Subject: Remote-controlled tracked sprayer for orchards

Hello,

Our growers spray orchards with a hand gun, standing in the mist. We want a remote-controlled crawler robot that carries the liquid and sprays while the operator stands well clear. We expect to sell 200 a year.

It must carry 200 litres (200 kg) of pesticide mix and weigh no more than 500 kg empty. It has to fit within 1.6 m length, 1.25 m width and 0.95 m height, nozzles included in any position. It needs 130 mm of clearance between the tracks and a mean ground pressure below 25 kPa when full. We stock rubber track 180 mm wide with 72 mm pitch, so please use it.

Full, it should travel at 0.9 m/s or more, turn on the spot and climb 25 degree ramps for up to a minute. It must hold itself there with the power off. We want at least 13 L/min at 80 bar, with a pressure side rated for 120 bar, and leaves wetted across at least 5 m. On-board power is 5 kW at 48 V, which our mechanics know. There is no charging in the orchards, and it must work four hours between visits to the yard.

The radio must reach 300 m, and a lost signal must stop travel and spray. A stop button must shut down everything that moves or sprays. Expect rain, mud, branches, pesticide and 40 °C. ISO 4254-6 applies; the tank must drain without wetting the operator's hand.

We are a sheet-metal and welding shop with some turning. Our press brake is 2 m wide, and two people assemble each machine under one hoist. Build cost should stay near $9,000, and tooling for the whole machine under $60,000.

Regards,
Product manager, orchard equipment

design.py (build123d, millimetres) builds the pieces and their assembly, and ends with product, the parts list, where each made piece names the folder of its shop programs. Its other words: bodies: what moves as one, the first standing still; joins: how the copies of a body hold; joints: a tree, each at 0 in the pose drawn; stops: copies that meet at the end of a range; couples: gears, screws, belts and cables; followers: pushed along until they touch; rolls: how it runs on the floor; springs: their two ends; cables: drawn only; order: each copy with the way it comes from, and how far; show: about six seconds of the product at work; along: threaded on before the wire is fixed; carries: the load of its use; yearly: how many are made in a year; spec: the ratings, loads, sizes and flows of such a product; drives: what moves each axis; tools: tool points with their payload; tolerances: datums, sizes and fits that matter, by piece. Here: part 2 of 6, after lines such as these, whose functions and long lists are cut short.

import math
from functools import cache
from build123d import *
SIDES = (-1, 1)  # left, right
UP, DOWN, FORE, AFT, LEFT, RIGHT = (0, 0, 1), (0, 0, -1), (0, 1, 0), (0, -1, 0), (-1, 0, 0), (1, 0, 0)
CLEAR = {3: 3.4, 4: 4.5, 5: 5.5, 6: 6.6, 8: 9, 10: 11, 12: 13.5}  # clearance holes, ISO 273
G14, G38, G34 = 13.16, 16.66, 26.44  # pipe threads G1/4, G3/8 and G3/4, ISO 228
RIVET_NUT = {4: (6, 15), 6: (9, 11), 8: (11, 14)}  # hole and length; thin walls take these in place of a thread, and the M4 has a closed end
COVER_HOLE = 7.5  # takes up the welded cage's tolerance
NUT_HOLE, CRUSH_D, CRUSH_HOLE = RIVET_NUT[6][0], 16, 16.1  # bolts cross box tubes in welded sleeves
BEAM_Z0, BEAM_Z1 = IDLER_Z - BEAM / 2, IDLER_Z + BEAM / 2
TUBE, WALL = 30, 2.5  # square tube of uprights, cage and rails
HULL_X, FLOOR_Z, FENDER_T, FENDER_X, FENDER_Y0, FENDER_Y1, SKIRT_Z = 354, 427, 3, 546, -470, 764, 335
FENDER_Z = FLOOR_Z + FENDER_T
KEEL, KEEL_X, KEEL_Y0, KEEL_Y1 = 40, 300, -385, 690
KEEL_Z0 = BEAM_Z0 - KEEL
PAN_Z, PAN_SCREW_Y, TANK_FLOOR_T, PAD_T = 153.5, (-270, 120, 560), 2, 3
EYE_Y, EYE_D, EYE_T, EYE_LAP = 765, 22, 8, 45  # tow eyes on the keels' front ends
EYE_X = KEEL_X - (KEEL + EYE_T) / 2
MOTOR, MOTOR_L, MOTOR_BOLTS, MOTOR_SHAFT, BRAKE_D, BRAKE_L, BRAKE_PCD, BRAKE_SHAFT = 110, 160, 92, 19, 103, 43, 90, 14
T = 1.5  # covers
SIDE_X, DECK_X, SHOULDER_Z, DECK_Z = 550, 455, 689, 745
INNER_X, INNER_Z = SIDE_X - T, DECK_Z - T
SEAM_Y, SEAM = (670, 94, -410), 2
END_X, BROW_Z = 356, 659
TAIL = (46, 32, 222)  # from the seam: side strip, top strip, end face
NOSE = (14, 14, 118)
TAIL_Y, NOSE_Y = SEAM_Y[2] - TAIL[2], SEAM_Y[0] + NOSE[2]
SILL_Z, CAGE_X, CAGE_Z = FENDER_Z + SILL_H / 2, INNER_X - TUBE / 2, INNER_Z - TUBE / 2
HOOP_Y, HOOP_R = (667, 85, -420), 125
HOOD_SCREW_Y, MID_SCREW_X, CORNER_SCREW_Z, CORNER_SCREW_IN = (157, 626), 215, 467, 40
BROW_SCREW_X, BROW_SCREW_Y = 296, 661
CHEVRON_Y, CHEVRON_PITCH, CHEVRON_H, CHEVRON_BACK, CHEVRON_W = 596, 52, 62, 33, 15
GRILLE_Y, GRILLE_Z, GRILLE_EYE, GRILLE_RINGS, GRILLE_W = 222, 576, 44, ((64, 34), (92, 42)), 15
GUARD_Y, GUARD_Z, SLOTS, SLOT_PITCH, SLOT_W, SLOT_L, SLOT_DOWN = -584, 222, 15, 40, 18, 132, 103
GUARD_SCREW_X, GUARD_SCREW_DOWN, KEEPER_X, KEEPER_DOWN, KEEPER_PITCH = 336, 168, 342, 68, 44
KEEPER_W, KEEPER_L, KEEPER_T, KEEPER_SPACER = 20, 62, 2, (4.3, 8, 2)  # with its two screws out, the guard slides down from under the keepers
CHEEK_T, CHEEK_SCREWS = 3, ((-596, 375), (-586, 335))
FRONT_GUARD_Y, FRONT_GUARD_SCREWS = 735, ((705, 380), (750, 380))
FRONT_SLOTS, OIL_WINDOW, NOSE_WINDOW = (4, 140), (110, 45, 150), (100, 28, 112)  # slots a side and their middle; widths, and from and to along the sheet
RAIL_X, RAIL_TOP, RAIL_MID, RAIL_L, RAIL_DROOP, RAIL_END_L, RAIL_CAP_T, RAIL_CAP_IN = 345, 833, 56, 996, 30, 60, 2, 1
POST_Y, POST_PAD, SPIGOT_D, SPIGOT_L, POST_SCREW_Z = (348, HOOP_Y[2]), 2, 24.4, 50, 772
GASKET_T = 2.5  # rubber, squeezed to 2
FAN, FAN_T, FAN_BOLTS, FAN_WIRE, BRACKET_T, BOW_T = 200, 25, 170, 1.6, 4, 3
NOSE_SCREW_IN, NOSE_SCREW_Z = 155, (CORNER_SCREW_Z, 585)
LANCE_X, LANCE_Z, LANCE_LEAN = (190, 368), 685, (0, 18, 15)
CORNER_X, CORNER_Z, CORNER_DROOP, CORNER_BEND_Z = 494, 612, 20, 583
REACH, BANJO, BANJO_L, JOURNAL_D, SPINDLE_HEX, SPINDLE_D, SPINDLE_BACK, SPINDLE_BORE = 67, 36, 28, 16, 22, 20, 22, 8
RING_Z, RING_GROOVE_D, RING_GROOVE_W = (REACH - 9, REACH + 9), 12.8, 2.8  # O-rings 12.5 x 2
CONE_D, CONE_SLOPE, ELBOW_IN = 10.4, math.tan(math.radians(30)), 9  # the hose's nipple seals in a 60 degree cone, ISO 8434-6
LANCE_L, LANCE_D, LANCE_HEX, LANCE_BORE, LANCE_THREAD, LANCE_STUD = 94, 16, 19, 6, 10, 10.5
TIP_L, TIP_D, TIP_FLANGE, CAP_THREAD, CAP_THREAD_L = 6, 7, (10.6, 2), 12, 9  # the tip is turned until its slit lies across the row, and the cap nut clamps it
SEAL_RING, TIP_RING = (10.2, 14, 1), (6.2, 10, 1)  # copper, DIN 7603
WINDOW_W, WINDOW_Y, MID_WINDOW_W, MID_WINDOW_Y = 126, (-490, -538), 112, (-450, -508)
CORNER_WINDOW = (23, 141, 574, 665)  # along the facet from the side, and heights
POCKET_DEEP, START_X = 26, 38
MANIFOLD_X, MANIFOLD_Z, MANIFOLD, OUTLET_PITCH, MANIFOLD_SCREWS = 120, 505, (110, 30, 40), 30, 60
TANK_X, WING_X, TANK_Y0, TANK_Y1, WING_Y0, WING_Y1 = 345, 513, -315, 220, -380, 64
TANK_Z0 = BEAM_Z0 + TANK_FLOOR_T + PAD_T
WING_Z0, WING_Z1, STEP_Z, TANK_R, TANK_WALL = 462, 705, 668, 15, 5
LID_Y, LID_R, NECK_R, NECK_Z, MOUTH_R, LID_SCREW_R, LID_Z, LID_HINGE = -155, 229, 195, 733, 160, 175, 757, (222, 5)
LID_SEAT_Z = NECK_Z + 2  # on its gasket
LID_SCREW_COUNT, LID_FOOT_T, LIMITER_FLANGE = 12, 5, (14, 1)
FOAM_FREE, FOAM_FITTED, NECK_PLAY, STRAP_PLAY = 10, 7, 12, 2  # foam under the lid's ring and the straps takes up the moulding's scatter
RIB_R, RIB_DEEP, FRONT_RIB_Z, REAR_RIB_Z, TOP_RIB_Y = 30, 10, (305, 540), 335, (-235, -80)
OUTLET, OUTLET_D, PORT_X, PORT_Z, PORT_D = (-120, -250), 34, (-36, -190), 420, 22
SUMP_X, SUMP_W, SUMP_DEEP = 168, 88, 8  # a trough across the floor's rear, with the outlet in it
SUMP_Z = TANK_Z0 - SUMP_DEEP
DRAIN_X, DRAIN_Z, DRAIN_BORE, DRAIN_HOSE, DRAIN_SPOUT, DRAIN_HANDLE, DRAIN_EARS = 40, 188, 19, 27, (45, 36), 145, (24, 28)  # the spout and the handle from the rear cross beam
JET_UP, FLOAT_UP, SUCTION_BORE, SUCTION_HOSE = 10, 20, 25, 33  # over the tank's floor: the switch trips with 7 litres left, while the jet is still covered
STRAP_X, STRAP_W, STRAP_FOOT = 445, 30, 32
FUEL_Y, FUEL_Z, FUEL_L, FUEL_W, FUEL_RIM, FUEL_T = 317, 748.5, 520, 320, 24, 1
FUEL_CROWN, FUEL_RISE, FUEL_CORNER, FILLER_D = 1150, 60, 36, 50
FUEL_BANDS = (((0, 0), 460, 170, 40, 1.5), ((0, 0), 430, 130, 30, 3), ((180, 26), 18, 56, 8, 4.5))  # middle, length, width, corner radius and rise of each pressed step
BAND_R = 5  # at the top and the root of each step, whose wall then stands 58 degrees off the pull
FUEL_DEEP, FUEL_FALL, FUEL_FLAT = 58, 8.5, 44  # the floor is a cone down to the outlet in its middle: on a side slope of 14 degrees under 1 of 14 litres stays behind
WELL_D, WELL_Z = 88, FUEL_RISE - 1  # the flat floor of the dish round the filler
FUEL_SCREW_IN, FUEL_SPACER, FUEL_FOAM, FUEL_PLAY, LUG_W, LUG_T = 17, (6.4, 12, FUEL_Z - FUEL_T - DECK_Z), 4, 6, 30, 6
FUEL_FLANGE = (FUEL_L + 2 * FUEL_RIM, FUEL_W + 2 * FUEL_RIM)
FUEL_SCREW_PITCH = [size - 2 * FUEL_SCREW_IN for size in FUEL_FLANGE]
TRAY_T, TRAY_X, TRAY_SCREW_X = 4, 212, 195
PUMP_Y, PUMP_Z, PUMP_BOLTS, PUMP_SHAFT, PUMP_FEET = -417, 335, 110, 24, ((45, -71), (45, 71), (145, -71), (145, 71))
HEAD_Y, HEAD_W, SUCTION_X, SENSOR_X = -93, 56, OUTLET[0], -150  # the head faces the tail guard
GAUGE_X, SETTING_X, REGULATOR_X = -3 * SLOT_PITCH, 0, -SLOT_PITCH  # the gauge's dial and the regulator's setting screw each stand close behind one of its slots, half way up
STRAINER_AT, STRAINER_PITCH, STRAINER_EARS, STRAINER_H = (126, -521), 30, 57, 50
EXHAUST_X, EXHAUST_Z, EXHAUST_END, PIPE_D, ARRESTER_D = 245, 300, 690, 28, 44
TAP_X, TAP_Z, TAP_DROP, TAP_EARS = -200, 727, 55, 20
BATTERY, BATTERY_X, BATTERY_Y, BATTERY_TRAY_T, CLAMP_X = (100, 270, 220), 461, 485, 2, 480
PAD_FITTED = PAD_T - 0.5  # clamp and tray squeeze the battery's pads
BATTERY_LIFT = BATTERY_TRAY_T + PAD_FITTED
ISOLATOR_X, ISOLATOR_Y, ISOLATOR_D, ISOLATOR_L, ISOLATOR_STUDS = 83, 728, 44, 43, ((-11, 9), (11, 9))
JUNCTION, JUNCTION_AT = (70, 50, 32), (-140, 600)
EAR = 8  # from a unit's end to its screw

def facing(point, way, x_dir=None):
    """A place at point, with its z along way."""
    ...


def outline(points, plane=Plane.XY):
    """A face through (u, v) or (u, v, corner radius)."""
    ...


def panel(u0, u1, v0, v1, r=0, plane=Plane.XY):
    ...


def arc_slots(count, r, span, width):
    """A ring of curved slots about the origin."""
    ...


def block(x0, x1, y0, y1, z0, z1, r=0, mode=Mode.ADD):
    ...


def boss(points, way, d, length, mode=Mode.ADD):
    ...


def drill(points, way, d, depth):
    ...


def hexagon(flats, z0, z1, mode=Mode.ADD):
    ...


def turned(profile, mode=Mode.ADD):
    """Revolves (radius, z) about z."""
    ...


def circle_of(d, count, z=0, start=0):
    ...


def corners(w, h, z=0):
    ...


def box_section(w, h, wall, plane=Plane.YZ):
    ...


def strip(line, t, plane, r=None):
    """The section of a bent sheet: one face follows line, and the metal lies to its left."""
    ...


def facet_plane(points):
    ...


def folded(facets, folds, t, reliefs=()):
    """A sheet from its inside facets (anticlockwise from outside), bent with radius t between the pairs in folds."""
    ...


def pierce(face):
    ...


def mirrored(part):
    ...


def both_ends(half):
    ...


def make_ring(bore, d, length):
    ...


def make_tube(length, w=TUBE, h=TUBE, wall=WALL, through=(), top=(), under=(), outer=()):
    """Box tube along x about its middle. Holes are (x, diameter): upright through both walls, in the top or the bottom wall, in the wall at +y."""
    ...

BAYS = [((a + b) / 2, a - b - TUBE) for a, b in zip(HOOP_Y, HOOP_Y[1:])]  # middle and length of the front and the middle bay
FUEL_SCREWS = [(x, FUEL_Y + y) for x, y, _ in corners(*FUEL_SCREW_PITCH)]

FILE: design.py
def make_tank_lug():
    """Lies under the hood, and carries a corner of the fuel tank into the roof tube."""
    reach = RAIL_X - TUBE / 2 - FUEL_SCREW_PITCH[0] / 2
    with BuildPart() as lug:
        extrude(outline([(-10, -LUG_W / 2, 10), (reach, -LUG_W / 2), (reach, LUG_W / 2), (-10, LUG_W / 2, 10)]), LUG_T)
        drill([(0, 0, 0)], UP, 6, LUG_T)
    return lug.part


def make_middle_roof_tube():
    return make_tube(BAYS[1][1])


SPIGOT_PROFILE = [(SPIGOT_D / 2, 0), (SPIGOT_D / 2, SPIGOT_L - 2), (SPIGOT_D / 2 - 2, SPIGOT_L)]


def make_spigot():
    with BuildPart() as spigot:
        turned([(0, 0), *SPIGOT_PROFILE, (0, SPIGOT_L)])
        drill([(0, -SPIGOT_D / 2, POST_SCREW_Z - INNER_Z)], FORE, 6, SPIGOT_D)
    return spigot.part


def end_points(end):
    """The inside corners of an end cover's right half, from its seam toward -y."""
    side, top, face = end
    return dict(seam_foot=(INNER_X, -SEAM / 2, FLOOR_Z), seam_shoulder=(INNER_X, -SEAM / 2, SHOULDER_Z), seam_deck=(DECK_X, -SEAM / 2, INNER_Z),
                foot=(INNER_X, -side, FLOOR_Z), shoulder=(INNER_X, -side, SHOULDER_Z), deck=(DECK_X, -top, INNER_Z),
                chin=(END_X, T - face, FLOOR_Z), brow=(END_X, T - face, BROW_Z))


def corner_plane(end):
    """The inside of the right corner facet: x runs from the end face to the side, y up."""
    p = end_points(end)
    return facet_plane([p["chin"], p["foot"], p["shoulder"]])


def corner_screw(end, side, lift=0, along=CORNER_SCREW_IN, z=CORNER_SCREW_Z):
    plane = corner_plane(end)
    p, n = plane.from_local_coords((along, z - FLOOR_Z, lift)), plane.z_dir
    return (side * p.X, p.Y, p.Z), (side * n.X, n.Y, 0)


def backing_line(end, start):
    """Along the inside of an end cover's right corner, and on to the hoop's leg."""
    p, x = end_points(end), CAGE_X - TUBE / 2
    return [(x, p["foot"][1] + (p["chin"][1] - p["foot"][1]) * (INNER_X - x) / (INNER_X - END_X)), (x, start)]


def make_tail_bow():
    """Flat bar that backs the tail cover and takes its screws."""
    half = [end_points(TAIL)["chin"][:2], *backing_line(TAIL, HOOP_Y[2] - SEAM_Y[2] + 8)]
    with BuildPart() as bow:
        extrude(strip([(-u, v) for u, v in half[::-1]] + half, BOW_T, Plane.XY.offset(CORNER_SCREW_Z)), 15, both=True)
        for s in SIDES:
            point, way = corner_screw(TAIL, s, -BOW_T)
            drill([point], way, NUT_HOLE, BOW_T)
    return bow.part


def make_nose_tab():
    """Four of these take the nose cover's screws, and leave the cabinet's front free."""
    with BuildPart() as tab:
        extrude(strip([corner_screw(NOSE, 1, 0, NOSE_SCREW_IN - 15)[0][:2], *backing_line(NOSE, SEAM_Y[0] - HOOP_Y[0] + 8)], BOW_T, Plane.XY), 15, both=True)
        point, way = corner_screw(NOSE, 1, -BOW_T, NOSE_SCREW_IN, 0)
        drill([point], way, NUT_HOLE, BOW_T)
    return tab.part


def ears(size, x, z):
    return [(x + s * (size[0] / 2 + EAR), z) for s in SIDES]


MANIFOLD_SCREW_AT = [(s * MANIFOLD_X + k * MANIFOLD_SCREWS / 2, MANIFOLD_Z - 12) for s in SIDES for k in SIDES]


def make_nozzle_bar():
    """Carries the four top swivels, and on its apron the valves: x across, y up, z toward the tail."""
    half = [(205, MANIFOLD_Z - 32, 10), (205, LANCE_Z - 25, 10), (LANCE_X[1] + 30, LANCE_Z - 25, 10), (LANCE_X[1] + 30, INNER_Z - 10, 5)]
    with BuildPart() as bar:
        extrude(outline(half + [(-x, z, r) for x, z, r in half[::-1]]), BRACKET_T)
        block(-50, 50, 625, LANCE_Z + 26, 0, BRACKET_T, 8, Mode.SUBTRACT)  # room for the stop button's contacts
        block(-62, 62, MANIFOLD_Z - 12, 600, 0, BRACKET_T, 12, Mode.SUBTRACT)
        block(85, 180, MANIFOLD_Z + 40, LANCE_Z - 35, 0, BRACKET_T, 12, Mode.SUBTRACT)
        drill([(s * x, LANCE_Z, 0) for s in SIDES for x in LANCE_X], UP, 13.5, BRACKET_T)
        drill([(s * MANIFOLD_X, MANIFOLD_Z, 0) for s in SIDES], UP, 30, BRACKET_T)
        drill([(x, z, 0) for x, z in MANIFOLD_SCREW_AT], UP, CLEAR[6], BRACKET_T)
        drill([(x, z, 0) for x, z in ears(JUNCTION, *JUNCTION_AT)], UP, 4, BRACKET_T)
    return bar.part


DROOP = math.radians(CORNER_DROOP)
CORNER_WAY, CORNER_UP = (0, -math.cos(DROOP), -math.sin(DROOP)), (0, -math.sin(DROOP), math.cos(DROOP))
CORNER_RISE = (CORNER_Z + REACH * math.sin(DROOP) - CORNER_BEND_Z) / math.cos(DROOP)


def make_corner_bracket():
    with BuildPart() as bracket:
        top = Vector(CORNER_UP) * (CORNER_RISE + 18)
        extrude(strip([(top.Y, top.Z), (0, 0), (0, -45)], BRACKET_T, Plane.YZ), 40, both=True)
        drill([Vector(CORNER_UP) * CORNER_RISE], -Vector(CORNER_WAY), 13.5, BRACKET_T)
    return bracket.part


def make_fan_plate():
    with BuildPart() as plate:
        block(-FAN / 2, FAN / 2, SILL_Z - GRILLE_Z - 10, FAN / 2, 0, BRACKET_T, 8)
        drill([(0, 0, 0)], UP, FAN - 16, BRACKET_T)
        drill(corners(FAN_BOLTS, FAN_BOLTS), UP, 4, BRACKET_T)
    return plate.part


# ---------------------------------------------------------------- covers

HOOD_LINE = [(-INNER_X, FLOOR_Z), (-INNER_X, SHOULDER_Z), (-DECK_X, INNER_Z), (DECK_X, INNER_Z), (INNER_X, SHOULDER_Z), (INNER_X, FLOOR_Z)]


def hood_shell(front, rear):
    extrude(strip(HOOD_LINE, T, Plane.XZ.offset(SEAM / 2 - front)), front - rear - SEAM)


def fuel_opening(middle, z0, z1):
    x, y = FUEL_L / 2 + FUEL_PLAY, FUEL_W / 2 + FUEL_PLAY
    block(-x, x, middle - y, middle + y, z0, z1, FUEL_CORNER + FUEL_PLAY, Mode.SUBTRACT)


def make_front_hood():
    with BuildPart() as hood:
        hood_shell(*SEAM_Y[:2])
        with BuildSketch(Plane.YZ):
            with Locations(*[(CHEVRON_Y - k * CHEVRON_PITCH, GRILLE_Z) for k in range(5)]):
                for s in SIDES:
                    SlotCenterPoint((CHEVRON_BACK / 2, s * CHEVRON_H / 2), (CHEVRON_BACK, 0), CHEVRON_W)
            with Locations((GRILLE_Y, GRILLE_Z)):
                Circle(GRILLE_EYE)
                for r, span in GRILLE_RINGS:
                    add(arc_slots(6, r, span, GRILLE_W))
            with Locations(*[(y, SILL_Z) for y in HOOD_SCREW_Y]):
                Circle(COVER_HOLE / 2)
        extrude(amount=SIDE_X, both=True, mode=Mode.SUBTRACT)
        fuel_opening(FUEL_Y, INNER_Z, DECK_Z)
        drill([(x, y, INNER_Z) for x, y in FUEL_SCREWS], UP, COVER_HOLE, T)
        drill([(s * RAIL_X, y, INNER_Z) for s in SIDES for y in HOOD_SCREW_Y] + [(s * BROW_SCREW_X, BROW_SCREW_Y, INNER_Z) for s in SIDES], UP, COVER_HOLE, T)
        drill([(s * RAIL_X, POST_Y[0], INNER_Z) for s in SIDES], UP, 32, T)
    return hood.part


def make_middle_hood():
    with BuildPart() as hood:
        hood_shell(*SEAM_Y[1:])
        drill([(0, LID_Y, INNER_Z)], UP, 2 * (NECK_R + NECK_PLAY), T)
        drill([(s * MID_SCREW_X, HOOP_Y[1], INNER_Z) for s in SIDES], UP, COVER_HOLE, T)
        drill([(s * RAIL_X, POST_Y[1], INNER_Z) for s in SIDES], UP, 32, T)
    return hood.part


def flip(p):
    return (-p[0], *p[1:])


def slope_plane(end):
    p = end_points(end)
    return facet_plane([flip(p["brow"]), p["brow"], p["deck"]])


def on_facet(plane, x, y):
    """The point of a sloping facet that lies over x, y of the tail."""
    o, n, y = plane.origin, plane.z_dir, y - SEAM_Y[2]
    return Vector(x, y, o.Z - (n.X * (x - o.X) + n.Y * (y - o.Y)) / n.Z)


def window(plane, x, width, ys, r=6):
    spots = [plane.to_local_coords(on_facet(plane, x + i * width / 2, ys[j])) for i, j in ((-1, 0), (1, 0), (1, 1), (-1, 1))]
    pierce(outline([(p.X, p.Y, r) for p in spots], plane))


def end_middle(end):
    p = end_points(end)
    rows = [p["chin"], p["brow"], p["deck"], p["seam_deck"]]
    return folded([[flip(a), a, b, flip(b)] for a, b in zip(rows, rows[1:])], [(0, 1), (1, 2)], T)


def end_corner(end):
    p = end_points(end)
    facets = [("chin", "foot", "shoulder", "brow"), ("foot", "seam_foot", "seam_shoulder", "shoulder"), ("brow", "shoulder", "deck"), ("shoulder", "seam_shoulder", "seam_deck", "deck")]
    return folded([[p[k] for k in f] for f in facets], [(0, 1), (0, 2), (1, 3)], T, [p["shoulder"]])


def make_tail_panel():
    slope = slope_plane(TAIL)
    with BuildPart() as cover:
        add(end_middle(TAIL))
        window(slope, 0, MID_WINDOW_W, MID_WINDOW_Y)
        for s in SIDES:
            for x in LANCE_X:
                window(slope, s * x, WINDOW_W, WINDOW_Y)
            window(slope, s * 24, 32, (-533, -539), 3)  # with the one below, three slits under the switch window
            block(s * RAIL_X - 16, s * RAIL_X + 16, POST_Y[1] - SEAM_Y[2] - 15, 20, INNER_Z, DECK_Z, 12, Mode.SUBTRACT)
        window(slope, 0, 4, (-545, -571), 1.5)
        drill([(0, HOOP_Y[2] - SEAM_Y[2], INNER_Z)], UP, COVER_HOLE, T)
    return cover.part


def make_right_tail_corner():
    p, facet = end_points(TAIL), corner_plane(TAIL)
    width = (Vector(p["foot"]) - Vector(p["chin"])).length
    near, far, z0, z1 = CORNER_WINDOW
    with BuildPart() as corner:
        add(end_corner(TAIL))
        pierce(panel(width - far, width - near, z0 - FLOOR_Z, z1 - FLOOR_Z, 9, facet))
        window(facet_plane([p["brow"], p["shoulder"], p["deck"]]), LANCE_X[1], WINDOW_W, WINDOW_Y)
        point, way = corner_screw(TAIL, 1)
        drill([point], way, COVER_HOLE, T)
        drill([(INNER_X, HOOP_Y[2] - SEAM_Y[2] - 4, CORNER_SCREW_Z)], RIGHT, COVER_HOLE, T)
    return corner.part


def make_left_tail_corner():
    return mirrored(make_right_tail_corner())


ANTENNA_UP = 48  # along the nose's slope


def antenna_place():
    return slope_plane(NOSE).location * Pos(END_X, ANTENNA_UP)


def make_nose_panel():
    with BuildPart() as cover:
        add(end_middle(NOSE))
        drill([antenna_place().position], slope_plane(NOSE).z_dir, 12.5, T)
        width, low, high = NOSE_WINDOW
        for x in (ISOLATOR_X, TAP_X):  # a hand reaches the main switch and the fuel tap through these
            pierce(panel(END_X - x - width / 2, END_X - x + width / 2, low, high, 9, slope_plane(NOSE)))
    return cover.part


def make_left_nose_corner():
    with BuildPart() as corner:
        add(end_corner(NOSE))
        for z in NOSE_SCREW_Z:
            point, way = corner_screw(NOSE, 1, 0, NOSE_SCREW_IN, z)
            drill([point], way, COVER_HOLE, T)
    return corner.part


def make_right_nose_corner():
    return mirrored(make_left_nose_corner())


def make_switch_pocket():
    half = MID_WINDOW_W / 2 + 5
    with BuildPart() as pocket:
        extrude(strip([(-half, POCKET_DEEP), (-half, -2), (half, -2), (half, POCKET_DEEP)], 2, Plane.XZ.offset(-27)), 66)
        drill([(0, 0, 0)], DOWN, 22.5, 2)  # stop button, IEC 60947-5-1
        drill([(START_X, 0, 0)], DOWN, 6.5, 2)
    return pocket.part


GUARD_L = math.hypot(GUARD_Y - TAIL_Y, FLOOR_Z - GUARD_Z)
GUARD_PLANE = Plane(origin=(0, TAIL_Y, FLOOR_Z), x_dir=RIGHT, z_dir=(0, GUARD_Z - FLOOR_Z, TAIL_Y - GUARD_Y))  # z outward, y up
GUARD_HOLES = [((s * GUARD_SCREW_X, -GUARD_SCREW_DOWN), 6) for s in SIDES] + [((s * KEEPER_X, k * KEEPER_PITCH / 2 - KEEPER_DOWN), 4) for s in SIDES for k in SIDES]


def guard_slots(plane, count=SLOTS, middles=(0,)):
    with BuildSketch(plane) as slots:
        with Locations(*[(x, -SLOT_DOWN) for x in middles]):
            with GridLocations(SLOT_PITCH, 1, count, 1):
                SlotOverall(SLOT_L, SLOT_W, rotation=90)
    pierce(slots.sketch)


def make_tail_guard():
    x, waist, step = HULL_X + CHEEK_T, KEEPER_X - KEEPER_SPACER[1] / 2 - 1, -KEEPER_DOWN - KEEPER_L / 2
    half = [(x, -GUARD_L, 2), (x, step, 2), (waist, step, 2), (waist, -1, 2)]
    with BuildPart() as guard:
        extrude(outline(half + [flip(p) for p in half[::-1]], Plane.XY.offset(-T)), T)
        guard_slots(Plane.XY)
        drill([(*p, 0) for p, d in GUARD_HOLES if d == 6], DOWN, CLEAR[6], T)
    return guard.part


def make_keeper():
    with BuildPart() as keeper:
        block(-KEEPER_W / 2, KEEPER_W / 2, -KEEPER_L / 2, KEEPER_L / 2, 0, KEEPER_T, 3)
        drill([(0, k * KEEPER_PITCH / 2, 0) for k in SIDES], UP, CLEAR[4], KEEPER_T)
    return keeper.part


def make_right_cheek():
    """In the tail guard's plane: its flange lies behind the guard, its side on the drive plate."""
    x, top, foot = HULL_X + CHEEK_T, -6, -GUARD_L
    with BuildPart() as cheek:
        extrude(strip([(x - 35, -T - CHEEK_T), (HULL_X, -T - CHEEK_T), (HULL_X, -150)], CHEEK_T, Plane.XZ.offset(-top)), top - foot)
        extrude(outline([(top, 0), (top, -60), (top - 34, -150), (top - 60, -134), (foot, -18), (foot, 0)], Plane.YZ), x, mode=Mode.INTERSECT)
        for (u, v), d in GUARD_HOLES:
            drill([(abs(u), v, -T)], DOWN, RIVET_NUT[d][0], CHEEK_T)
        drill([GUARD_PLANE.to_local_coords(Vector(HULL_X, y, z)) for y, z in CHEEK_SCREWS], RIGHT, CLEAR[6], CHEEK_T)
    return cheek.part


def make_left_cheek():
    return mirrored(make_right_cheek())


def make_front_guard():
    x, top, foot = HULL_X + FENDER_T, (NOSE_Y - T, FLOOR_Z - 2), (FRONT_GUARD_Y, KEEL_Z0)
    face = [(x, *foot), (-x, *foot), (-x, *top), (x, *top)]
    side = [(x, *top), (x, KEEL_Y1, top[1] - 20), (x, KEEL_Y1, foot[1] + 10), (x, *foot)]
    with BuildPart() as guard:
        add(folded([face, side, [flip(p) for p in side[::-1]]], [(0, 1), (0, 2)], T, face))
        plane, (count, middle), (width, high, low) = Plane(origin=(0, *top), x_dir=LEFT, z_dir=facet_plane(face).z_dir), FRONT_SLOTS, OIL_WINDOW
        down = lambda z: (z - top[1]) / plane.y_dir.Z
        guard_slots(plane, count, (-middle, middle))
        pierce(panel(-width / 2, width / 2, -low, -high, 9, plane))  # for the engine's dipstick and oil filler
        drill([plane.from_local_coords((-EXHAUST_X, down(EXHAUST_Z)))], plane.z_dir, ARRESTER_D + 12, T)
        for s in SIDES:
            pierce(panel(s * EYE_X - EYE_T, s * EYE_X + EYE_T, down(KEEL_Z0 - 20), down(BEAM_Z0 + 5), 3, plane))
        drill([(-x - T, y, z) for y, z in FRONT_GUARD_SCREWS], RIGHT, CLEAR[6], 2 * (x + T))
    return guard.part


def mitre_off(x, angle, keep):
    """Cuts a tube along x through x, leaning by angle from upright, and keeps the side toward keep."""
    a = math.radians(angle)
    split(bisect_by=Plane(origin=(x, 0, 0), z_dir=(keep * math.cos(a), 0, -keep * math.sin(a))), keep=Keep.TOP)


def make_rail():
    with BuildPart() as rail:
        add(make_tube(RAIL_L + TUBE))
        for s in SIDES:
            mitre_off(s * RAIL_L / 2, s * RAIL_DROOP / 2, -s)
    return rail.part


def make_rail_end():
    with BuildPart() as end:
        extrude(box_section(TUBE, TUBE, WALL, Plane.YZ.offset(-TUBE)), TUBE + RAIL_END_L)
        mitre_off(0, -RAIL_DROOP / 2, 1)
    return end.part


def make_rail_cap():
    """Lies just inside the tube's mouth, whose rim shows round it."""
    half = TUBE / 2 - WALL - 0.1
    with BuildPart() as cap:
        extrude(panel(-half, half, -half, half, 0.5 * WALL, Plane.YZ), RAIL_CAP_T)
    return cap.part


POST_Z0, POST_Z1 = DECK_Z + POST_PAD, RAIL_TOP - TUBE


def make_post():
    return make_tube(POST_Z1 - POST_Z0, outer=[(POST_SCREW_Z - (POST_Z0 + POST_Z1) / 2, CLEAR[6])])


def make_post_gasket():
    with BuildPart() as gasket:
        block(-19, 19, -19, 19, 0, GASKET_T, 4)
        drill([(0, 0, 0)], UP, SPIGOT_D + 0.6, GASKET_T)
    return gasket.part


# ---------------------------------------------------------------- tanks

@cache
def tank_body():
    """The tank as a solid, with ribs along the mould's pull."""
    off = RIB_R - RIB_DEEP
    with BuildPart() as body:
        block(-TANK_X, TANK_X, TANK_Y0, TANK_Y1, TANK_Z0, STEP_Z)
        block(-WING_X, WING_X, WING_Y0, WING_Y1, WING_Z0, WING_Z1)
        fillet(body.edges(), TANK_R)
        boss([(0, LID_Y, WING_Z1)], UP, 2 * NECK_R, NECK_Z - WING_Z1)
        fillet([e for e in body.edges().filter_by(GeomType.CIRCLE) if abs(e.radius - NECK_R) < 0.01], 12)
        drill([(-WING_X, TANK_Y1 + off, z) for z in FRONT_RIB_Z] + [(-WING_X, TANK_Y0 - off, REAR_RIB_Z)], RIGHT, 2 * RIB_R, 2 * WING_X)
        with Locations(*[facing((s * (NECK_R + 40), y, WING_Z1 + off), (s, 0, 0), UP) for s in SIDES for y in TOP_RIB_Y]):
            add(round_nosed(RIB_R, WING_X), mode=Mode.SUBTRACT)
        add(sump())
        fillet(sharp_edges(body.part), 12)
    return body.part


def sump():
    with BuildPart() as trough:
        block(-SUMP_X, SUMP_X, OUTLET[1] - SUMP_W / 2, OUTLET[1] + SUMP_W / 2, SUMP_Z, SUMP_Z + 2 * TANK_R, 2 * TANK_R)
        fillet(trough.edges().group_by(Axis.Z)[0], TANK_R)
    return trough.part


def sharp_edges(part):
    normals = {}
    for face in part.faces():
        for edge in face.edges():
            normals.setdefault(edge, []).append(face.normal_at(edge @ 0.5))
    return [edge for edge, ways in normals.items() if ways[0].dot(ways[-1]) < 0.99]


def round_nosed(r, length):
    with BuildPart() as bar:
        Sphere(r)
        boss([(0, 0, 0)], UP, 2 * r, length)
    return bar.part


LID_SCREWS = [(x, LID_Y + y, z) for x, y, z in circle_of(2 * LID_SCREW_R, LID_SCREW_COUNT, NECK_Z)]

def make_spray_tank():  # 215 litres gross
    with BuildPart() as tank:
        add(tank_body())
        add(tank_body().solid().offset_3d([], -TANK_WALL), mode=Mode.SUBTRACT)
        drill([(0, LID_Y, NECK_Z)], DOWN, 2 * MOUTH_R, TANK_WALL + 1)
        drill(LID_SCREWS, DOWN, NUT_HOLE, TANK_WALL + 1)
        drill([(*OUTLET, SUMP_Z)], UP, OUTLET_D, TANK_WALL + 1)
        drill([(x, TANK_Y0, PORT_Z) for x in PORT_X], FORE, PORT_D, TANK_WALL + 1)
    return tank.part


def make_neck_gasket():
    with BuildPart() as gasket:
        add(make_ring(2 * MOUTH_R, 2 * NECK_R - 24, GASKET_T))
        drill(circle_of(2 * LID_SCREW_R, LID_SCREW_COUNT), UP, NUT_HOLE, GASKET_T)
    return gasket.part


def make_deck_seal():
    return make_ring(2 * (NECK_R + NECK_PLAY + 2), 2 * (LID_R - 1), FOAM_FREE)


def make_limiter():
    """Takes the screw's force through ring and gasket to the rivet nut."""
    (d, t), length = LIMITER_FLANGE, LID_SEAT_Z + LID_FOOT_T - NECK_Z
    with BuildPart() as limiter:
        turned([(3.2, 0), (NUT_HOLE / 2, 0), (NUT_HOLE / 2, length), (d / 2, length), (d / 2, length + t), (3.2, length + t)])
    return limiter.part


def make_hold_down(length, height, r):
    """A steel band over a load, with a foot at each end."""
    half = [(length / 2, height), (length / 2, 0), (length / 2 + T + STRAP_FOOT, 0)]
    with BuildPart() as band:
        extrude(strip([(-y, z) for y, z in half[::-1]] + half, T, Plane.YZ, r), STRAP_W / 2, both=True)
        drill([(0, s * (half[2][0] - 12), 0) for s in SIDES], UP, CLEAR[6], T)
    return band.part


def make_tank_strap():
    return make_hold_down(WING_Y1 - WING_Y0 + 2 * STRAP_PLAY, WING_Z1 + FOAM_FITTED - FENDER_Z, 3)


def make_strap_pad():
    half = (WING_Y1 - WING_Y0) / 2 - TANK_R
    with BuildPart() as pad:
        block(-STRAP_W / 2, STRAP_W / 2, -half, half, -FOAM_FREE, 0, 3)
    return pad.part


def make_battery_clamp():
    return make_hold_down(BATTERY[1], BATTERY_LIFT + BATTERY[2], 3)


def make_battery_tray():
    x, t = BATTERY[0] / 2 + PAD_FITTED, BATTERY_TRAY_T
    with BuildPart() as tray:
        extrude(strip([(x, 25), (x, t), (-x, t), (-x, 25)], t, Plane.XZ), BATTERY[1] / 2 - 10, both=True)
    return tray.part


def make_battery_pad():
    with BuildPart() as pad:
        block(3 - BATTERY[0] / 2, BATTERY[0] / 2 - 3, 15 - BATTERY[1] / 2, BATTERY[1] / 2 - 15, 0, PAD_T, 5)
    return pad.part


def make_battery_side_pad():
    with BuildPart() as pad:
        block(-9, 9, 15 - BATTERY[1] / 2, BATTERY[1] / 2 - 15, 0, PAD_T, 3)
    return pad.part


def crown(top):
    with BuildPart() as drum:
        boss([(0, -FUEL_W, top - FUEL_CROWN)], FORE, 2 * FUEL_CROWN, 2 * FUEL_W)
    return drum.part


def funnel(top):
    fall = FUEL_L * math.tan(math.radians(FUEL_FALL))
    with BuildPart() as cone:
        turned([(0, top), (FUEL_FLAT / 2, top, 20), (FUEL_FLAT / 2 + FUEL_L, top - fall), (0, top - fall)])
    return cone.part


@cache
def fuel_form(inset, height, crowned):
    """A half of the fuel tank as a solid on a slab: its outside, or with inset its inside."""
    x, y, face = FUEL_L / 2 - inset, FUEL_W / 2 - inset, FUEL_T - inset
    with BuildPart() as form:
        extrude(panel(-x, x, -y, y, FUEL_CORNER - inset, Plane.XY.offset(face)), height + 5, taper=4)
        add((crown if crowned else funnel)(height - inset), mode=Mode.INTERSECT)
        fillet([e for e in sharp_edges(form.part) if e.center().Z > face + 5], (13 if crowned else 10) - inset)
        if crowned:
            for band in FUEL_BANDS:
                add(fuel_band(height, inset, *band))
                fillet([e for e in sharp_edges(form.part) if e.center().Z > face + 5], BAND_R + inset)
            r, z = WELL_D / 2 + inset / 4, WELL_Z - inset
            turned([(0, z), (r, z, BAND_R + inset), (r + 16, z + 8), (0, z + 8)], Mode.SUBTRACT)
            fillet([e for e in sharp_edges(form.part) if e.center().Z > face + 5], BAND_R - inset)
        block(-x - 60, x + 60, -y - 60, y + 60, -20, face)
        fillet([e for e in form.edges() if abs(e.center().Z - face) < 0.01 and abs(e.center().X) < x + 1 and abs(e.center().Y) < y + 1], 4 + inset)
    return form.part


def fuel_band(height, inset, middle, length, width, r, rise):
    """A pad with a round edge, of which only the top stands out of the crown."""
    (x, y), out = middle, BAND_R / 2 - inset
    with BuildPart() as band:
        block(x - length / 2 - out, x + length / 2 + out, y - width / 2 - out, y + width / 2 + out, 10, height + 10, r + out)
        add(crown(height + rise - inset), mode=Mode.INTERSECT)
        fillet([e for e in sharp_edges(band.part) if e.center().Z > 11], BAND_R - inset)
    return band.part


def fuel_flange(z0, z1, mode):
    x, y = FUEL_FLANGE[0] / 2, FUEL_FLANGE[1] / 2
    block(-x, x, -y, y, z0, z1, 12, mode)


def fuel_half(height, crowned, hole):
    add(fuel_form(0, height, crowned))
    add(fuel_form(FUEL_T, height, crowned), mode=Mode.SUBTRACT)
    fuel_flange(0, 2 * height, Mode.INTERSECT)
    drill([(0, 0, 0)], UP, hole, 2 * height)
    drill(corners(*FUEL_SCREW_PITCH), UP, COVER_HOLE, FUEL_T)  # outside the seam


def make_fuel_tank_top():
    with BuildPart() as shell:
        fuel_half(FUEL_RISE, True, FILLER_D)
    return shell.part


def make_fuel_tank_bottom():
    with BuildPart() as shell:
        fuel_half(FUEL_DEEP, False, TAP_HOLE)
    return shell.part


def make_fuel_tank_gasket():  # closed-cell nitrile sponge
    with BuildPart() as gasket:
        fuel_flange(0, FUEL_FOAM, Mode.ADD)
        fuel_opening(0, 0, FUEL_FOAM)
        drill(corners(*FUEL_SCREW_PITCH), UP, FUEL_SPACER[1], FUEL_FOAM)
    return gasket.part


TAP_HOLE, TAP_BOSS_H = 16, 6
TAP_BOSS = [(11, -TAP_BOSS_H), (11, 0), (TAP_HOLE / 2 - 0.15, 0), (TAP_HOLE / 2 - 0.15, 2)]


def make_tap_boss():
    with BuildPart() as socket:
        turned([(5, -TAP_BOSS_H), *TAP_BOSS, (5, 2)])
    return socket.part


FILLER_PROFILE = [(FILLER_D / 2 - 0.15, -5), (FILLER_D / 2 - 0.15, 0), (28, 0), (28, 3), (FILLER_D / 2 - 1, 3), (FILLER_D / 2 - 1, 16), (FILLER_D / 2 - 2, 17)]
FILLER_THREAD, FILLER_BORE = FILLER_D - 2, 40


def make_filler_neck():
    with BuildPart() as neck:
        turned([(FILLER_BORE / 2, -5), *FILLER_PROFILE, (FILLER_BORE / 2, 17)])
    return neck.part


def make_fuel_cap():
    with BuildPart() as cap:
        turned([(0, 17), (FILLER_THREAD / 2, 17), (FILLER_THREAD / 2, 7), (35, 7), (35, 1), (38, 1), (38, 22, 4), (0, 22)])
    return cap.part


def make_lid_ring():
    """About the lid's middle, on the tank's neck."""
    deck, top, (hinge_y, rise) = DECK_Z + FOAM_FITTED - LID_SEAT_Z, LID_Z - LID_SEAT_Z, LID_HINGE
    with BuildPart() as ring:
        turned([(MOUTH_R, 0), (NECK_R, 0), (NECK_R, deck), (LID_R, deck), (LID_R, top, 3), (NECK_R - 6, top), (NECK_R - 6, LID_FOOT_T), (MOUTH_R, LID_FOOT_T)])
        drill(circle_of(2 * LID_SCREW_R, LID_SCREW_COUNT), UP, NUT_HOLE + 0.4, LID_FOOT_T)
        for s in SIDES:
            extrude(outline([(hinge_y - 12, top - 3), (hinge_y + 6, top - 3), (hinge_y + 6, top + rise + 6, 5), (hinge_y - 6, top + rise + 6, 5)], Plane.YZ.offset(s * 46)), 6, both=True)
        drill([(-40, hinge_y, top + rise)], RIGHT, 14, 80)
        drill([(-52, hinge_y, top + rise)], RIGHT, 6, 104)
    return ring.part


def make_lid_pin():
    with BuildPart() as pin:
        boss([(-52, 0, 0)], RIGHT, 6, 104)
    return pin.part


HANDLE_PLAN = [(-48, 150), (48, 150), (56, -14), (44, -22), (36, -158), (-36, -158), (-44, -22), (-56, -14)]


def handle_arch(drop):
    with BuildSketch(Plane.YZ) as arch:
        with BuildLine():
            top = ThreePointArc((165, 33 - drop), (-14, 46 - drop), (-200, 17 - drop))
            Polyline(top @ 1, (-200, -5), (165, -5), top @ 0)
        make_face()
    return Solid.extrude(arch.sketch.face().moved(Pos(-70)), (140, 0, 0))


def make_lid():
    hinge_y, rise = LID_HINGE
    with BuildPart() as lid:
        turned([(0, 11), (LID_R - 16, 6), (LID_R - 16, 0), (LID_R - 5, 0), (LID_R - 5, 10, 4), (0, 15)])
        block(-LID_R, LID_R, hinge_y - 13, LID_R, -1, 20, mode=Mode.SUBTRACT)
        extrude(outline([(-147, 149, 8), (-118, 30, 4), (-66, 52, 4), (-78, 152), (16, 152, 4), (16, 194, 6), (-95, 190, 20)], Plane.XY.offset(10)), 36)
        extrude(outline([(147, 149, 6), (122, 28, 4), (72, 50, 4), (112, 149, 4)], Plane.XY.offset(10)), 36)
        grip = extrude(outline([(-48, 150), (48, 150), (48, -16), (54, -22), (38, -198), (-38, -198), (-54, -22), (-48, -16)], Plane.XY.offset(10)), 45, mode=Mode.PRIVATE)
        add(grip & handle_arch(7))
        block(-27, 27, -200, -160, 13, 50, mode=Mode.SUBTRACT)  # finger room beyond the handle's tip
        block(-39.5, 39.5, hinge_y - 20, hinge_y, 5, rise + 6)
        boss([(-39.5, hinge_y, rise)], RIGHT, 13, 79)
        drill([(-40, hinge_y, rise)], RIGHT, 6.4, 80)
        drill(circle_of(2 * LID_R - 16, 1, 4, 198), circle_of(2, 1, 0, 198)[0], 5, 5)  # the vent's mouth
    return lid.part


def make_lid_handle():
    with BuildPart() as handle:
        extrude(outline([(x, y, 4) for x, y in HANDLE_PLAN]), 60)
        add(handle_arch(0), mode=Mode.INTERSECT)
        add(handle_arch(7), mode=Mode.SUBTRACT)
        block(-13, 13, -30, -25, 42, 60, 2, Mode.SUBTRACT)
    return handle.part


def make_basket():
    with BuildPart() as basket:
        turned([(0, -150), (128, -150), (MOUTH_R - 2, 5), (MOUTH_R + 6, 5), (MOUTH_R + 6, 8), (MOUTH_R - 4, 8), (126, -148), (0, -148)])
        drill(circle_of(180, 8, -150) + circle_of(80, 4, -150), UP, 44, 2)  # windows of the 18 mesh screen
    return basket.part


# ---------------------------------------------------------------- lances and liquid circuit

BANJO_Z0, BANJO_Z1 = REACH - BANJO_L / 2, REACH + BANJO_L / 2
SPINDLE_END, HEX_L, JOURNAL = BANJO_Z1 + 14, 10, JOURNAL_D / 2 - 0.03
SPINDLE_TAIL = [(G14 / 2 - 1, -SPINDLE_BACK), (G14 / 2, 1 - SPINDLE_BACK), (G14 / 2, 0)]
SPINDLE_NOSE = [(SPINDLE_D / 2, HEX_L), (SPINDLE_D / 2, BANJO_Z0), (JOURNAL, BANJO_Z0), (JOURNAL, BANJO_Z1 - 1.5), (JOURNAL - 1, BANJO_Z1 - 0.5), (5, BANJO_Z1 - 0.5), (5, SPINDLE_END - 1), (4, SPINDLE_END)]
SPINDLE_GROOVES = [(RING_Z[0], RING_GROOVE_W, RING_GROOVE_D), (REACH, 7, 13), (RING_Z[1], RING_GROOVE_W, RING_GROOVE_D), (BANJO_Z1 + 1, 3, 7.7)]  # the last is the thread's relief


def make_spindle():
    with BuildPart() as spindle:
        turned([(0, -SPINDLE_BACK), *SPINDLE_TAIL, (SPINDLE_D / 2, 0), *SPINDLE_NOSE, (0, SPINDLE_END)])
        hexagon(SPINDLE_HEX, 0, HEX_L)
        for z, w, d in SPINDLE_GROOVES:
            turned([(d / 2, z - w / 2), (JOURNAL_D, z - w / 2), (JOURNAL_D, z + w / 2), (d / 2, z + w / 2)], Mode.SUBTRACT)
        drill([(0, 0, -SPINDLE_BACK)], UP, SPINDLE_BORE, SPINDLE_BACK + REACH + 2)
        turned([(0, -SPINDLE_BACK), (CONE_D / 2, -SPINDLE_BACK), (0, CONE_D / 2 / CONE_SLOPE - SPINDLE_BACK)], Mode.SUBTRACT)
        drill([(0, -JOURNAL_D, REACH)], FORE, 4, 2 * JOURNAL_D)
    return spindle.part


BANJO_RELIEF = (10.5, 0.6)  # with the sealing ring it clears the run-out of the lance's thread
BANJO_BORE = [(JOURNAL_D / 2 + 0.6, BANJO_L / 2), (JOURNAL_D / 2, BANJO_L / 2 - 1.5)]
BANJO_RECESS = [(JOURNAL_D / 2, 7.2), (JOURNAL_D / 2 + 0.6, 5.5)]  # the O-ring passes the lance's port without touching its edge


def make_banjo():
    with BuildPart() as banjo:
        hexagon(BANJO, -BANJO_L / 2, BANJO_L / 2)
        turned(both_ends([*BANJO_RECESS[::-1], *BANJO_BORE[::-1], (0, BANJO_L / 2)]), Mode.SUBTRACT)
        drill([(0, 0, 0)], FORE, LANCE_THREAD, BANJO)
        drill([(0, BANJO / 2, 0)], AFT, *BANJO_RELIEF)
    return banjo.part


LANCE_FOOT = [(LANCE_THREAD / 2 - 0.6, -LANCE_STUD), (LANCE_THREAD / 2, 0.6 - LANCE_STUD), (LANCE_THREAD / 2, 0)]
LANCE_HEX_L = 6
LANCE_NECK = LANCE_L - CAP_THREAD_L
LANCE_STEM = [(LANCE_HEX / 2 - 0.5, LANCE_HEX_L), (LANCE_D / 2, 10), (LANCE_D / 2 - 1, LANCE_NECK), (CAP_THREAD / 2, LANCE_NECK), (CAP_THREAD / 2, LANCE_L - 0.6), (CAP_THREAD / 2 - 0.6, LANCE_L)]
TIP_Z = LANCE_L + TIP_RING[2]


def make_lance():
    with BuildPart() as lance:
        turned([(0, -LANCE_STUD), *LANCE_FOOT, (LANCE_STEM[0][0], 0), *LANCE_STEM, (0, LANCE_L)])
        hexagon(LANCE_HEX, 0, LANCE_HEX_L)
        drill([(0, 0, LANCE_L)], DOWN, LANCE_BORE, LANCE_L + LANCE_STUD)
    return lance.part


def make_fan_tip():
    """Its slit, and so its fan, lies along x, between two flats for a spanner."""
    d, t = TIP_FLANGE
    with BuildPart() as tip:
        turned([(2, 0), (d / 2, 0), (d / 2, t), (TIP_D / 2, t), (TIP_D / 2, TIP_L), (0.4, TIP_L), (0.4, TIP_L - 2.5), (2, TIP_L - 3.5)])
        extrude(outline([(0, TIP_L - 1.5), (0.8, TIP_L + 1), (-0.8, TIP_L + 1)], Plane.YZ), TIP_D, both=True, mode=Mode.SUBTRACT)
        for s in SIDES:
            block(-TIP_D, TIP_D, s * 4 - 1, s * 4 + 1, TIP_L - 2.2, TIP_L, mode=Mode.SUBTRACT)
    return tip.part


def make_tip_nut():
    """About the top of the tip's flange, which it clamps."""
    with BuildPart() as nut:
        hexagon(14, -CAP_THREAD_L, 1.5)
        drill([(0, 0, 0)], DOWN, CAP_THREAD, CAP_THREAD_L)
        drill([(0, 0, 0)], UP, TIP_D + 0.3, 1.5)
    return nut.part


def make_hose_elbow():
    with BuildPart() as elbow:
        hexagon(19, 0, 13)
        boss([(0, 0, 13)], UP, 15, 15)
        boss([(0, 0, 20)], AFT, 14, 32)
        drill([(0, 0, 0)], UP, G14, 10)
        turned([(0, ELBOW_IN - 2), (CONE_D / 2 - 2 * CONE_SLOPE, ELBOW_IN - 2), (CONE_D / 2, ELBOW_IN), (CONE_D / 2, 10), (0, 10)])
        drill([(0, 0, 0)], UP, 6, 23)
        drill([(0, 0, 20)], AFT, 6, 32)
    return elbow.part


def make_hose_end(thread_d=G14, flats=17, d=15, length=30, bore=6):
    with BuildPart() as end:
        hexagon(flats, 0, 7)
        turned([(0, -PORT_STUD), (thread_d / 2, -PORT_STUD), (thread_d / 2, 0), (d / 2, 0), (d / 2, length), (0, length)])
        drill([(0, 0, length)], DOWN, bore, length + PORT_STUD)
    return end.part


FEED_END_L, FEED_ELBOW_H, VALVE_L, VALVE_COIL = 36, 30, 56, (58, 36)


def make_feed_hose_end():
    return make_hose_end(G38, 22, 19, FEED_END_L, 8)


def make_feed_elbow():
    """Its stud turns in it; the hose leaves along x."""
    with BuildPart() as elbow:
        hexagon(22, 0, 7)
        turned([(0, -PORT_STUD), (G38 / 2, -PORT_STUD), (G38 / 2, 0), (10, 0), (10, FEED_ELBOW_H + 11, 3), (0, FEED_ELBOW_H + 11)])
        boss([(0, 0, FEED_ELBOW_H)], RIGHT, 18, FEED_END_L)
        drill([(0, 0, -PORT_STUD)], UP, 8, PORT_STUD + FEED_ELBOW_H + 5)
        drill([(0, 0, FEED_ELBOW_H)], RIGHT, 7, FEED_END_L)
    return elbow.part


GALLERY_Y, GALLERY_Z, PORT_STUD, PORT_TAP, PORT_DRILL = 19, 2, 11, 13.5, 11.8  # G1/4 ports; their fittings go in with anaerobic thread sealant
MANIFOLD_PORTS = [((0, 0, 0), FORE, GALLERY_Y - 1), ((MANIFOLD[0] / 2, GALLERY_Y, GALLERY_Z), LEFT, PORT_TAP + 3),
                  *[((k * OUTLET_PITCH, GALLERY_Y, MANIFOLD[2] / 2), DOWN, MANIFOLD[2] / 2 - GALLERY_Z) for k in (-1, 0, 1)]]
GALLERY_L = MANIFOLD[0] / 2 + OUTLET_PITCH + 7


def make_manifold():
    """x across, y from the apron forward, z up."""
    length, thick, high = MANIFOLD
    with BuildPart() as manifold:
        block(-length / 2, length / 2, 0, thick, -high / 2, high / 2)
        drill([(length / 2, GALLERY_Y, GALLERY_Z)], LEFT, 8, GALLERY_L)
        for point, way, depth in MANIFOLD_PORTS:
            drill([point], way, G14, PORT_TAP)
            drill([point], way, PORT_DRILL, depth)
        drill([(k * MANIFOLD_SCREWS / 2, 0, -12) for k in SIDES], FORE, 6, thick)
    return manifold.part


def make_port_plug():
    with BuildPart() as plug:
        hexagon(17, 0, 6)
        boss([(0, 0, 0)], DOWN, G14, PORT_STUD)
    return plug.part


def make_section_valve():
    """z from the manifold toward the tail, where its inlet is; the coil stands up along y."""
    top, middle = VALVE_COIL
    with BuildPart() as valve:
        turned([(0, -PORT_STUD), (G14 / 2, -PORT_STUD), (G14 / 2, 0), (11, 0), (11, 18), (0, 18)])
        block(-17, 17, -16, 16, 18, VALVE_L, 3)
        boss([(0, 16, middle)], FORE, 32, top - 16)
        drill([(0, 0, VALVE_L)], DOWN, 7, VALVE_L + PORT_STUD)
        drill([(0, 0, VALVE_L)], DOWN, G38, PORT_TAP)
    return valve.part


STRAINER_PORTS = [(k * STRAINER_PITCH, 0, STRAINER_H) for k in (-1, 0, 1)]  # the inlet, and an outlet for each side


def make_pressure_filter():
    """Stands on the pump tray; its bowl unscrews toward the tail."""
    with BuildPart() as strainer:
        block(-STRAINER_EARS - 9, STRAINER_EARS + 9, -12, 12, 0, TRAY_T, 3)
        block(-STRAINER_PITCH - 16, STRAINER_PITCH + 16, -18, 18, 0, STRAINER_H, 4)
        boss([(0, -18, STRAINER_H / 2)], AFT, 38, 44)
        drill(STRAINER_PORTS, DOWN, G38, PORT_TAP)
        drill(STRAINER_PORTS, DOWN, 10, STRAINER_H / 2)
        drill([(-STRAINER_PITCH - 6, 0, STRAINER_H / 2)], RIGHT, 12, 2 * STRAINER_PITCH + 12)
        drill([(s * STRAINER_EARS, 0, 0) for s in SIDES], UP, CLEAR[6], TRAY_T)
    return strainer.part


def keyed_bar(d, key, z0, z1, play=0, mode=Mode.ADD):
    """A motor's shaft with its key, or with play the bore that takes it."""
    boss([(0, 0, z0)], UP, d, z1 - z0, mode)
    block(0, d / 2 + 0.4 * key + play, -key / 2, key / 2, z0, z1, mode=mode)


def rotor_room(d, z0, z1, journal, length):
    drill([(0, 0, z0)], UP, d + 1, z1 - z0)
    drill([(0, 0, -10)], UP, journal + 0.1, length + 10)


PUMP_FLANGE_HOLES = corners(PUMP_BOLTS, PUMP_BOLTS)
PUMP_FOOT, HEAD_FACE = PUMP_Z - BEAM_Z1 - TRAY_T, HEAD_Y - HEAD_W / 2


def make_pump_motor():
    """z along its shaft from the flange backward, y up, x forward."""
    with BuildPart() as motor:
        block(-68, 68, -68, 68, 0, 14, 14)
        turned([(0, 14), (56, 14), (56, 175), (50, 190), (0, 190)])
        for z in range(24, 170, 18):
            turned([(50, z), (60, z), (60, z + 5), (50, z + 5)])
        block(-82, 82, -PUMP_FOOT, 6 - PUMP_FOOT, 30, 160)
        block(-35, 35, -PUMP_FOOT, -40, 30, 160)
        block(-25, 25, 50, 82, 70, 125)
        drill([(y, -PUMP_FOOT, x) for x, y in PUMP_FEET], FORE, CLEAR[8], 6)
        drill(PUMP_FLANGE_HOLES, UP, 8, 14)
        rotor_room(72, 29.8, 150.2, 25, 170)
    return motor.part


def make_pump_rotor():
    with BuildPart() as rotor:
        turned([(0, 0), (12.5, 0), (12.5, 30), (36, 30), (36, 150), (12.5, 150), (12.5, 168), (0, 168)])
        keyed_bar(PUMP_SHAFT, 8, -45, 0)
    return rotor.part


HEAD_PORTS = [((HEAD_Y, 35, SENSOR_X), AFT, G14), ((HEAD_FACE, 0, GAUGE_X), RIGHT, G14), ((HEAD_FACE, 0, REGULATOR_X), RIGHT, G38)]


def make_pump_body():
    with BuildPart() as pump:
        block(-68, 68, -68, 68, -12, 0, 14)
        block(-48, 50, -48, 48, -170, -12, 20)
        block(HEAD_FACE, HEAD_FACE + HEAD_W, -32, 35, -168, -22, 5)
        boss([(-45, 0, z) for z in (-50, -95, -140)], LEFT, 38, 30)
        drill([(HEAD_Y, -32, SUCTION_X)], FORE, G34, 16)
        drill([(HEAD_Y, -32, SUCTION_X)], FORE, 22, 32)
        drill([(HEAD_Y, 0, SENSOR_X - 7)], UP, 14, REGULATOR_X - SENSOR_X + 14)
        for point, way, d in HEAD_PORTS:
            drill([point], way, d, PORT_TAP)
            drill([point], way, 10, 30)
        drill(PUMP_FLANGE_HOLES, DOWN, CLEAR[8], 12)
        drill([(0, 0, 0)], DOWN, 40.1, 152)
        drill([(0, 0, -34.8)], DOWN, 62, 100.4)
    return pump.part


def make_pump_crank():
    with BuildPart() as crank:
        boss([(0, 0, -1)], DOWN, 40, 150)
        for k, (x, y, _) in enumerate(circle_of(10, 3)):
            boss([(x, y, -35 - 40 * k)], DOWN, 50, 20)
        keyed_bar(PUMP_SHAFT, 8, -47, 0, 0.2, Mode.SUBTRACT)
    return crank.part


BONDED_SEAL, REGULATOR_T = (17.3, 23.8, 2), 32  # G3/8
REGULATOR_OUT, BYPASS = (-34, 17, REGULATOR_T / 2), (SETTING_X - REGULATOR_X, PORT_Z - PUMP_Z, REGULATOR_T / 2)
BANJO_GRIP = REGULATOR_T + 2 * BONDED_SEAL[2]


def make_regulator():
    """z aft along the banjo bolt that holds it, so that it never has to turn; y up. It is set with a 6 mm key, through the guard."""
    (out, top, middle), (x, rise, _) = REGULATOR_OUT, BYPASS
    with BuildPart() as regulator:
        block(out - 14, x + 16, -top, top, 0, REGULATOR_T, 4)
        boss([(x, 0, REGULATOR_T)], UP, 26, 20)
        boss([(x, 0, REGULATOR_T)], UP, 13, 28)
        boss([(x, 0, middle)], FORE, 18, rise + 9)
        boss([BYPASS], DOWN, 14, PORT_TAIL)
        drill([(0, 0, 0)], UP, G38 + 0.3, REGULATOR_T)
        drill([(0, 0, middle - 6)], UP, 22, 12)
        drill([(out - 6, 0, middle)], RIGHT, 9, x - out + 12)
        drill([REGULATOR_OUT], AFT, G38, PORT_TAP - 1.5)
        drill([REGULATOR_OUT, (x, top, middle)], AFT, 8, top)
        drill([(x, top, middle)], FORE, 10, rise - top + 6)
        drill([BYPASS], DOWN, 9, PORT_TAIL)
        with BuildSketch(Plane.XY.offset(REGULATOR_T + 28)):
            with Locations((x, 0)):
                RegularPolygon(3, 6, major_radius=False)
        extrude(amount=-6, mode=Mode.SUBTRACT)
    return regulator.part


def make_banjo_bolt():
    """From under its head."""
    length = BANJO_GRIP + PORT_STUD
    with BuildPart() as bolt:
        hexagon(22, 0, 8)
        boss([(0, 0, 0)], DOWN, G38, length)
        drill([(0, 0, -length)], UP, 10, length - BANJO_GRIP / 2 + 6)
        drill([(-G38, 0, -BANJO_GRIP / 2)], RIGHT, 7, 2 * G38)
    return bolt.part


def make_pressure_sensor():
    with BuildPart() as sensor:
        hexagon(22, 0, 9)
        turned([(0, -10), (G14 / 2, -10), (G14 / 2, 0), (10, 0), (10, 42), (0, 42)])
    return sensor.part


def make_pressure_gauge():
    with BuildPart() as gauge:
        hexagon(14, 0, 32)
        boss([(0, 0, 0)], DOWN, G14, 10)
        boss([(0, 0, 32)], UP, 52, 28)
    return gauge.part


FILTER_DROP, FILTER_PORT = 91, 54


def make_suction_filter():
    """Hangs under the pump's head by a union; its cap shuts the inlet as it is undone, and the screen comes out downward."""
    with BuildPart() as strainer:
        hexagon(36, -12, 0)
        turned([(0, 14), (G34 / 2, 14), (G34 / 2, -12), (32, -12, 4), (32, -107, 4), (20, -107), (20, -111), (0, -111)])
        boss([(0, 0, -FILTER_DROP)], FORE, SUCTION_HOSE - 4, FILTER_PORT)
        drill([(0, 0, -16)], DOWN, 56, 88)
        drill([(0, 0, 14)], DOWN, 21, 30)
        drill([(0, 0, -FILTER_DROP)], FORE, SUCTION_BORE - 2, FILTER_PORT)
    return strainer.part


OUTLET_DROP, OUTLET_TAIL, OUTLET_THREAD, PORT_THREAD, PORT_TAIL = 24, 50, OUTLET_D - 1, PORT_D - 1, 38


def make_tank_outlet():
    """A tee: to the suction filter aft, and to the drain valve on the right."""
    foot = -OUTLET_DROP - 17
    with BuildPart() as outlet:
        turned([(0, foot), (19, foot), (19, -4), (26, -4), (26, 0), (0, 0)])
        boss([(0, 0, -OUTLET_DROP)], AFT, SUCTION_HOSE - 4, OUTLET_TAIL)
        boss([(0, 0, -OUTLET_DROP)], RIGHT, DRAIN_HOSE - 4, OUTLET_TAIL)
        drill([(0, 0, 0)], DOWN, OUTLET_THREAD, 12)
        drill([(0, 0, 0)], DOWN, SUCTION_BORE, OUTLET_DROP + 13)
        drill([(0, 0, -OUTLET_DROP)], AFT, SUCTION_BORE - 2, OUTLET_TAIL)
        drill([(0, 0, -OUTLET_DROP)], RIGHT, DRAIN_BORE, OUTLET_TAIL)
    return outlet.part


DRAIN_TAIL, DRAIN_FOOT_T, DRAIN_BALL, DRAIN_STEM = 30, 5, 17, 6  # the last two are radii


def make_drain_valve():
    """z aft from the rear cross beam, y up: the inlet lies on the stem's axis, and the spout points down."""
    (z, drop), (x, y) = DRAIN_SPOUT, DRAIN_EARS
    with BuildPart() as valve:
        block(-x - 9, x + 9, 0, y + 9, 0, DRAIN_FOOT_T, 5)
        turned([(0, -DRAIN_TAIL), (DRAIN_HOSE / 2 - 2, -DRAIN_TAIL), (DRAIN_HOSE / 2 - 2, 0), (16, 0), (16, z - 26), (23, z - 26, 3), (23, z + 26, 3), (11, z + 26), (11, z + 70), (0, z + 70)])
        boss([(0, 0, z)], AFT, DRAIN_HOSE - 2, drop)
        with Locations((0, 0, z)):
            Sphere(DRAIN_BALL + 0.05, mode=Mode.SUBTRACT)
        drill([(0, 0, z)], UP, 2 * DRAIN_STEM + 0.1, DRAIN_HANDLE)
        drill([(0, 0, z)], DOWN, DRAIN_BORE, z + DRAIN_TAIL)
        drill([(0, 0, z)], AFT, DRAIN_BORE, drop)
        block(-1.5, 9, -9, 1.5, z + 39.9, z + 44.1, mode=Mode.SUBTRACT)  # the stem's lug turns a quarter in here
        drill([(s * x, y, 0) for s in SIDES], UP, CLEAR[6], DRAIN_FOOT_T)
    return valve.part


def make_drain_handle():
    z = DRAIN_SPOUT[0]
    with BuildPart() as handle:
        with Locations((0, 0, z)):
            Sphere(DRAIN_BALL)
        boss([(0, 0, z)], UP, 2 * DRAIN_STEM, DRAIN_HANDLE - z)
        block(0, 8, -1.5, 1.5, z + 40, z + 44)
        block(-32, 32, -7, 7, DRAIN_HANDLE - 14, DRAIN_HANDLE + 4, 5)
        drill([(0, 0, z + 6)], DOWN, DRAIN_BORE - 1, DRAIN_BALL + 6)
        drill([(0, 0, z)], RIGHT, DRAIN_BORE - 2, DRAIN_BALL)
    return handle.part


def make_outlet_bush():
    with BuildPart() as bush:
        turned([(SUCTION_BORE / 2, 2), (24, 2), (28, 0), (OUTLET_THREAD / 2, 0), (OUTLET_THREAD / 2, -TANK_WALL - 11), (SUCTION_BORE / 2, -TANK_WALL - 11)])
    return bush.part


def bulkhead(d, over_floor):
    """z out of the tank's wall, y up: a flange inside, a tail outside, and a stem of d that reaches down to the floor. Gives the stem's foot."""
    foot = (0, TANK_Z0 + TANK_WALL + over_floor - PORT_Z, -40)
    turned([(0, PORT_TAIL), (7, PORT_TAIL), (7, 12), (PORT_THREAD / 2, 12), (PORT_THREAD / 2, -TANK_WALL), (16, -TANK_WALL), (16, -TANK_WALL - 4), (9, -TANK_WALL - 4), (9, -52), (0, -52)])
    boss([foot], FORE, d, -foot[1])
    return foot


def make_agitator():
    with BuildPart() as agitator:
        x, y, z = foot = bulkhead(14, JET_UP)
        boss([(x, y, z + 10)], DOWN, 18, 40)
        drill([(0, 0, PORT_TAIL)], DOWN, 9, PORT_TAIL - z + 5)
        drill([foot], FORE, 8, -y)
        drill([(x, y, z + 5)], DOWN, 9, 35)
    return agitator.part


def make_level_switch():
    with BuildPart() as switch:
        x, y, z = bulkhead(10, FLOAT_UP)
        boss([(x, y - 12, z)], FORE, 24, 24)
    return switch.part


# ---------------------------------------------------------------- drives, power and control

MOTOR_HOLES = corners(MOTOR_BOLTS, MOTOR_BOLTS)
WHEEL_R = 44
